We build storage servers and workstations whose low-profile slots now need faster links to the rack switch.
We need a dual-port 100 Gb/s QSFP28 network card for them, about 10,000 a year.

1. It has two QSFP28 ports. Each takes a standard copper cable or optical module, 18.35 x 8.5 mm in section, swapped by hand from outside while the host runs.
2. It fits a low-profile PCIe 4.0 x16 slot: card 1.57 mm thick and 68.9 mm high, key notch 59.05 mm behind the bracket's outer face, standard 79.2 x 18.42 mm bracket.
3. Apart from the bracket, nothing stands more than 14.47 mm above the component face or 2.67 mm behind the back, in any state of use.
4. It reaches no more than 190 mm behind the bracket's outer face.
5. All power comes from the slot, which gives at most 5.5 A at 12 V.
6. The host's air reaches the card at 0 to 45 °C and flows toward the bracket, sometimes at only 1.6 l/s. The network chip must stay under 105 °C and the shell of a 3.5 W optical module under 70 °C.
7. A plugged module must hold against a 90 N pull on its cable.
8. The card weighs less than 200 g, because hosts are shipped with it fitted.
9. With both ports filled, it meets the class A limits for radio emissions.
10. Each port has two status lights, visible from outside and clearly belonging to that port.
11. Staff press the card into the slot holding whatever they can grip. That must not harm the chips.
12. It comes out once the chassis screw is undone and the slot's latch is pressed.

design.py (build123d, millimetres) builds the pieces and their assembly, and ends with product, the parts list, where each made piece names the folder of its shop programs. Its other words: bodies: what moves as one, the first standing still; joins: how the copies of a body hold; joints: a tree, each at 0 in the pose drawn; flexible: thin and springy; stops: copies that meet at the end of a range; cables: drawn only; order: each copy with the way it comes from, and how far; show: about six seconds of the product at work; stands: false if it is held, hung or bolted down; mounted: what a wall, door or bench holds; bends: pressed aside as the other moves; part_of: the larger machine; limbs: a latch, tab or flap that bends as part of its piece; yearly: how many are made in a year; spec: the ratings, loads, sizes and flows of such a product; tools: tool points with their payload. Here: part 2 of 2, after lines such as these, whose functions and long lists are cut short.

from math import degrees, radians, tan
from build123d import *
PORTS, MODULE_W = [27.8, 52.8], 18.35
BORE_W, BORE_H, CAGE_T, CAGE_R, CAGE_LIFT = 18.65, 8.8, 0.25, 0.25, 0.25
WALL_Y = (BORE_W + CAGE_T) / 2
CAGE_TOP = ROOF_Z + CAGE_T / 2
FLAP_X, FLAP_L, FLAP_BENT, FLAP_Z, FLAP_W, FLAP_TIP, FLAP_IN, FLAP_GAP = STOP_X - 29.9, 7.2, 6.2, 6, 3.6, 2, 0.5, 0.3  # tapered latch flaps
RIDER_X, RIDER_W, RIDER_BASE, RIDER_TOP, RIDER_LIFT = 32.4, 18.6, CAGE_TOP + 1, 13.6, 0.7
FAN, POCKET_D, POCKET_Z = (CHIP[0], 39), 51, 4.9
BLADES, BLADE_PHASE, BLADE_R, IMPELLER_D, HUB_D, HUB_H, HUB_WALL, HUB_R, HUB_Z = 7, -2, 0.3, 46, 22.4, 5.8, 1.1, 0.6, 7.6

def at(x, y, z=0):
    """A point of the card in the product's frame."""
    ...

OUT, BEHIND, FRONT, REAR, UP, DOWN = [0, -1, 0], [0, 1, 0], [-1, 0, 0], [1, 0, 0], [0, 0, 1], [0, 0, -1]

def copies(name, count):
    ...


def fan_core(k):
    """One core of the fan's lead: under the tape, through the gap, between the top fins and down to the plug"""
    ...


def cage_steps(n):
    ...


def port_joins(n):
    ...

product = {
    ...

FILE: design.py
    "joins": [*port_joins(1), *port_joins(2),
              *[[part, "Board-1", "solder"] for part in ["Controller-1", "Core regulator-1", *copies("Header", 2), *copies("Board nut", 4)]],
              *[[stuck, "Main heat sink-1", "glue"] for stuck in ["Thermal pad-1", "Regulator pad-1", "Lead tape-1", *copies("Bumper", 5)]],
              ["Impeller-1", "Fan rotor-1", "glue"],
              ["Fan plug-1", "Header-1", "press"]],  # held by the friction lock of plug and header

    "joints": [{"name": "fan", "type": "hinge", "on": "card", "moves": "fan", "at": at(*FAN, HUB_Z), "axis": OUT},
               *[{"name": f"lift {n}", "type": "slide", "on": "card", "moves": f"rider {n}", "at": at(RIDER_X, y, CAGE_TOP), "axis": OUT, "range": [0, RIDER_LIFT]}
                 for n, y in enumerate(PORTS, 1)]],
    "stops": [{"joint": f"lift {n}", "at": end, "between": [f"Port heat sink-{n}", f"{stop}-{n}"]} for n in (1, 2) for end, stop in ((0, "Cage shell"), (RIDER_LIFT, "Sink clip"))],  # the clip's straps are a soft stop
    "bends": [[f"Sink clip-{n}", f"Port heat sink-{n}"] for n in (1, 2)],
    "limbs": [{"name": f"flap {n}{tag}", "of": f"Cage shell-{n}", "range": [0, degrees((FLAP_IN - (BORE_W - MODULE_W) / 2) / FLAP_L)],
               "box": [[FLAP_X - FLAP_L, side * WALL_Y - 1, FLAP_Z - FLAP_W / 2 - 0.1], [FLAP_X + 0.1, side * WALL_Y + 1, FLAP_Z + FLAP_W / 2 + 0.1]],
               "at": at(FLAP_X - FLAP_L, y + side * WALL_Y, FLAP_Z), "axis": [0, -side, 0]}
              for n, y in enumerate(PORTS, 1) for tag, side in (("a", -1), ("b", 1))],
    "cables": [fan_core(k) for k in range(4)],
    "order": [
        {"put": ["Board-1"]},
        {"put": copies("Board nut", 4), "from": BEHIND, "travel": 5},
        {"put": ["Controller-1", "Core regulator-1", *copies("QSFP connector", 2), *copies("Header", 2)], "from": OUT, "travel": 10},
        *cage_steps(1), *cage_steps(2),
        {"put": copies("Port heat sink", 2), "from": OUT, "travel": 10},
        {"put": copies("Sink clip", 2), "from": OUT, "travel": 12},
        {"put": copies("Light pipe", 2), "from": OUT, "travel": 20},
        {"put": ["Bracket-1"], "from": FRONT, "travel": 25},
        {"put": copies("Bracket screw", 2), "from": OUT, "travel": 20},
        {"group": "cooler", "steps": [
            {"put": ["Main heat sink-1"]},
            {"put": ["Fan motor-1"], "from": OUT, "travel": 15},
            {"put": [*copies("Fan screw", 3), "Lead tape-1"], "from": OUT, "travel": 15},
            {"group": "wheel", "steps": [{"put": ["Fan rotor-1"]}, {"put": ["Impeller-1"], "from": OUT, "travel": 15}]},  # balanced as one, to G6.3
            {"put": ["@wheel"], "from": OUT, "travel": 15},
            {"put": copies("Spring", 4), "from": OUT, "travel": 15},
            {"put": copies("Shoulder screw", 4), "from": OUT, "travel": 20},
            {"put": copies("E-clip", 4), "from": FRONT, "travel": 8},
            {"put": ["Thermal pad-1", "Regulator pad-1", *copies("Bumper", 5)], "from": BEHIND, "travel": 10}]},
        {"put": ["@cooler"], "from": OUT, "travel": 20},
        {"put": ["Fan plug-1"], "from": OUT, "travel": 10}],
    "show": [{"light": True, "seconds": 0.5},
             {"move": {"lift 1": RIDER_LIFT, "lift 2": RIDER_LIFT}, "seconds": 1},  # in use a module lifts each sink, by 0.4 as a rule
             {"move": {"fan": 2160}, "seconds": 4, "steady": True},
             {"move": {"lift 1": 0, "lift 2": 0}, "seconds": 0.5}],
    "stands": False, "mounted": ["Bracket-1"], "part_of": "server",
    "spec": {"mates": [["Board-1", "PCIe card"], ["Bracket-1", "PCIe bracket"], ["Cage shell-1", "QSFP cage"]],
             "swap": {"pull": UP, "grip": "Bracket-1", "tools": True},  # the screw and the slot's latch belong to the host
             "air": {"in": REAR, "watts": 28, "rise": 15, "inlet": 45},
             "volts": 12, "watts": 28, "grams": 155},
}
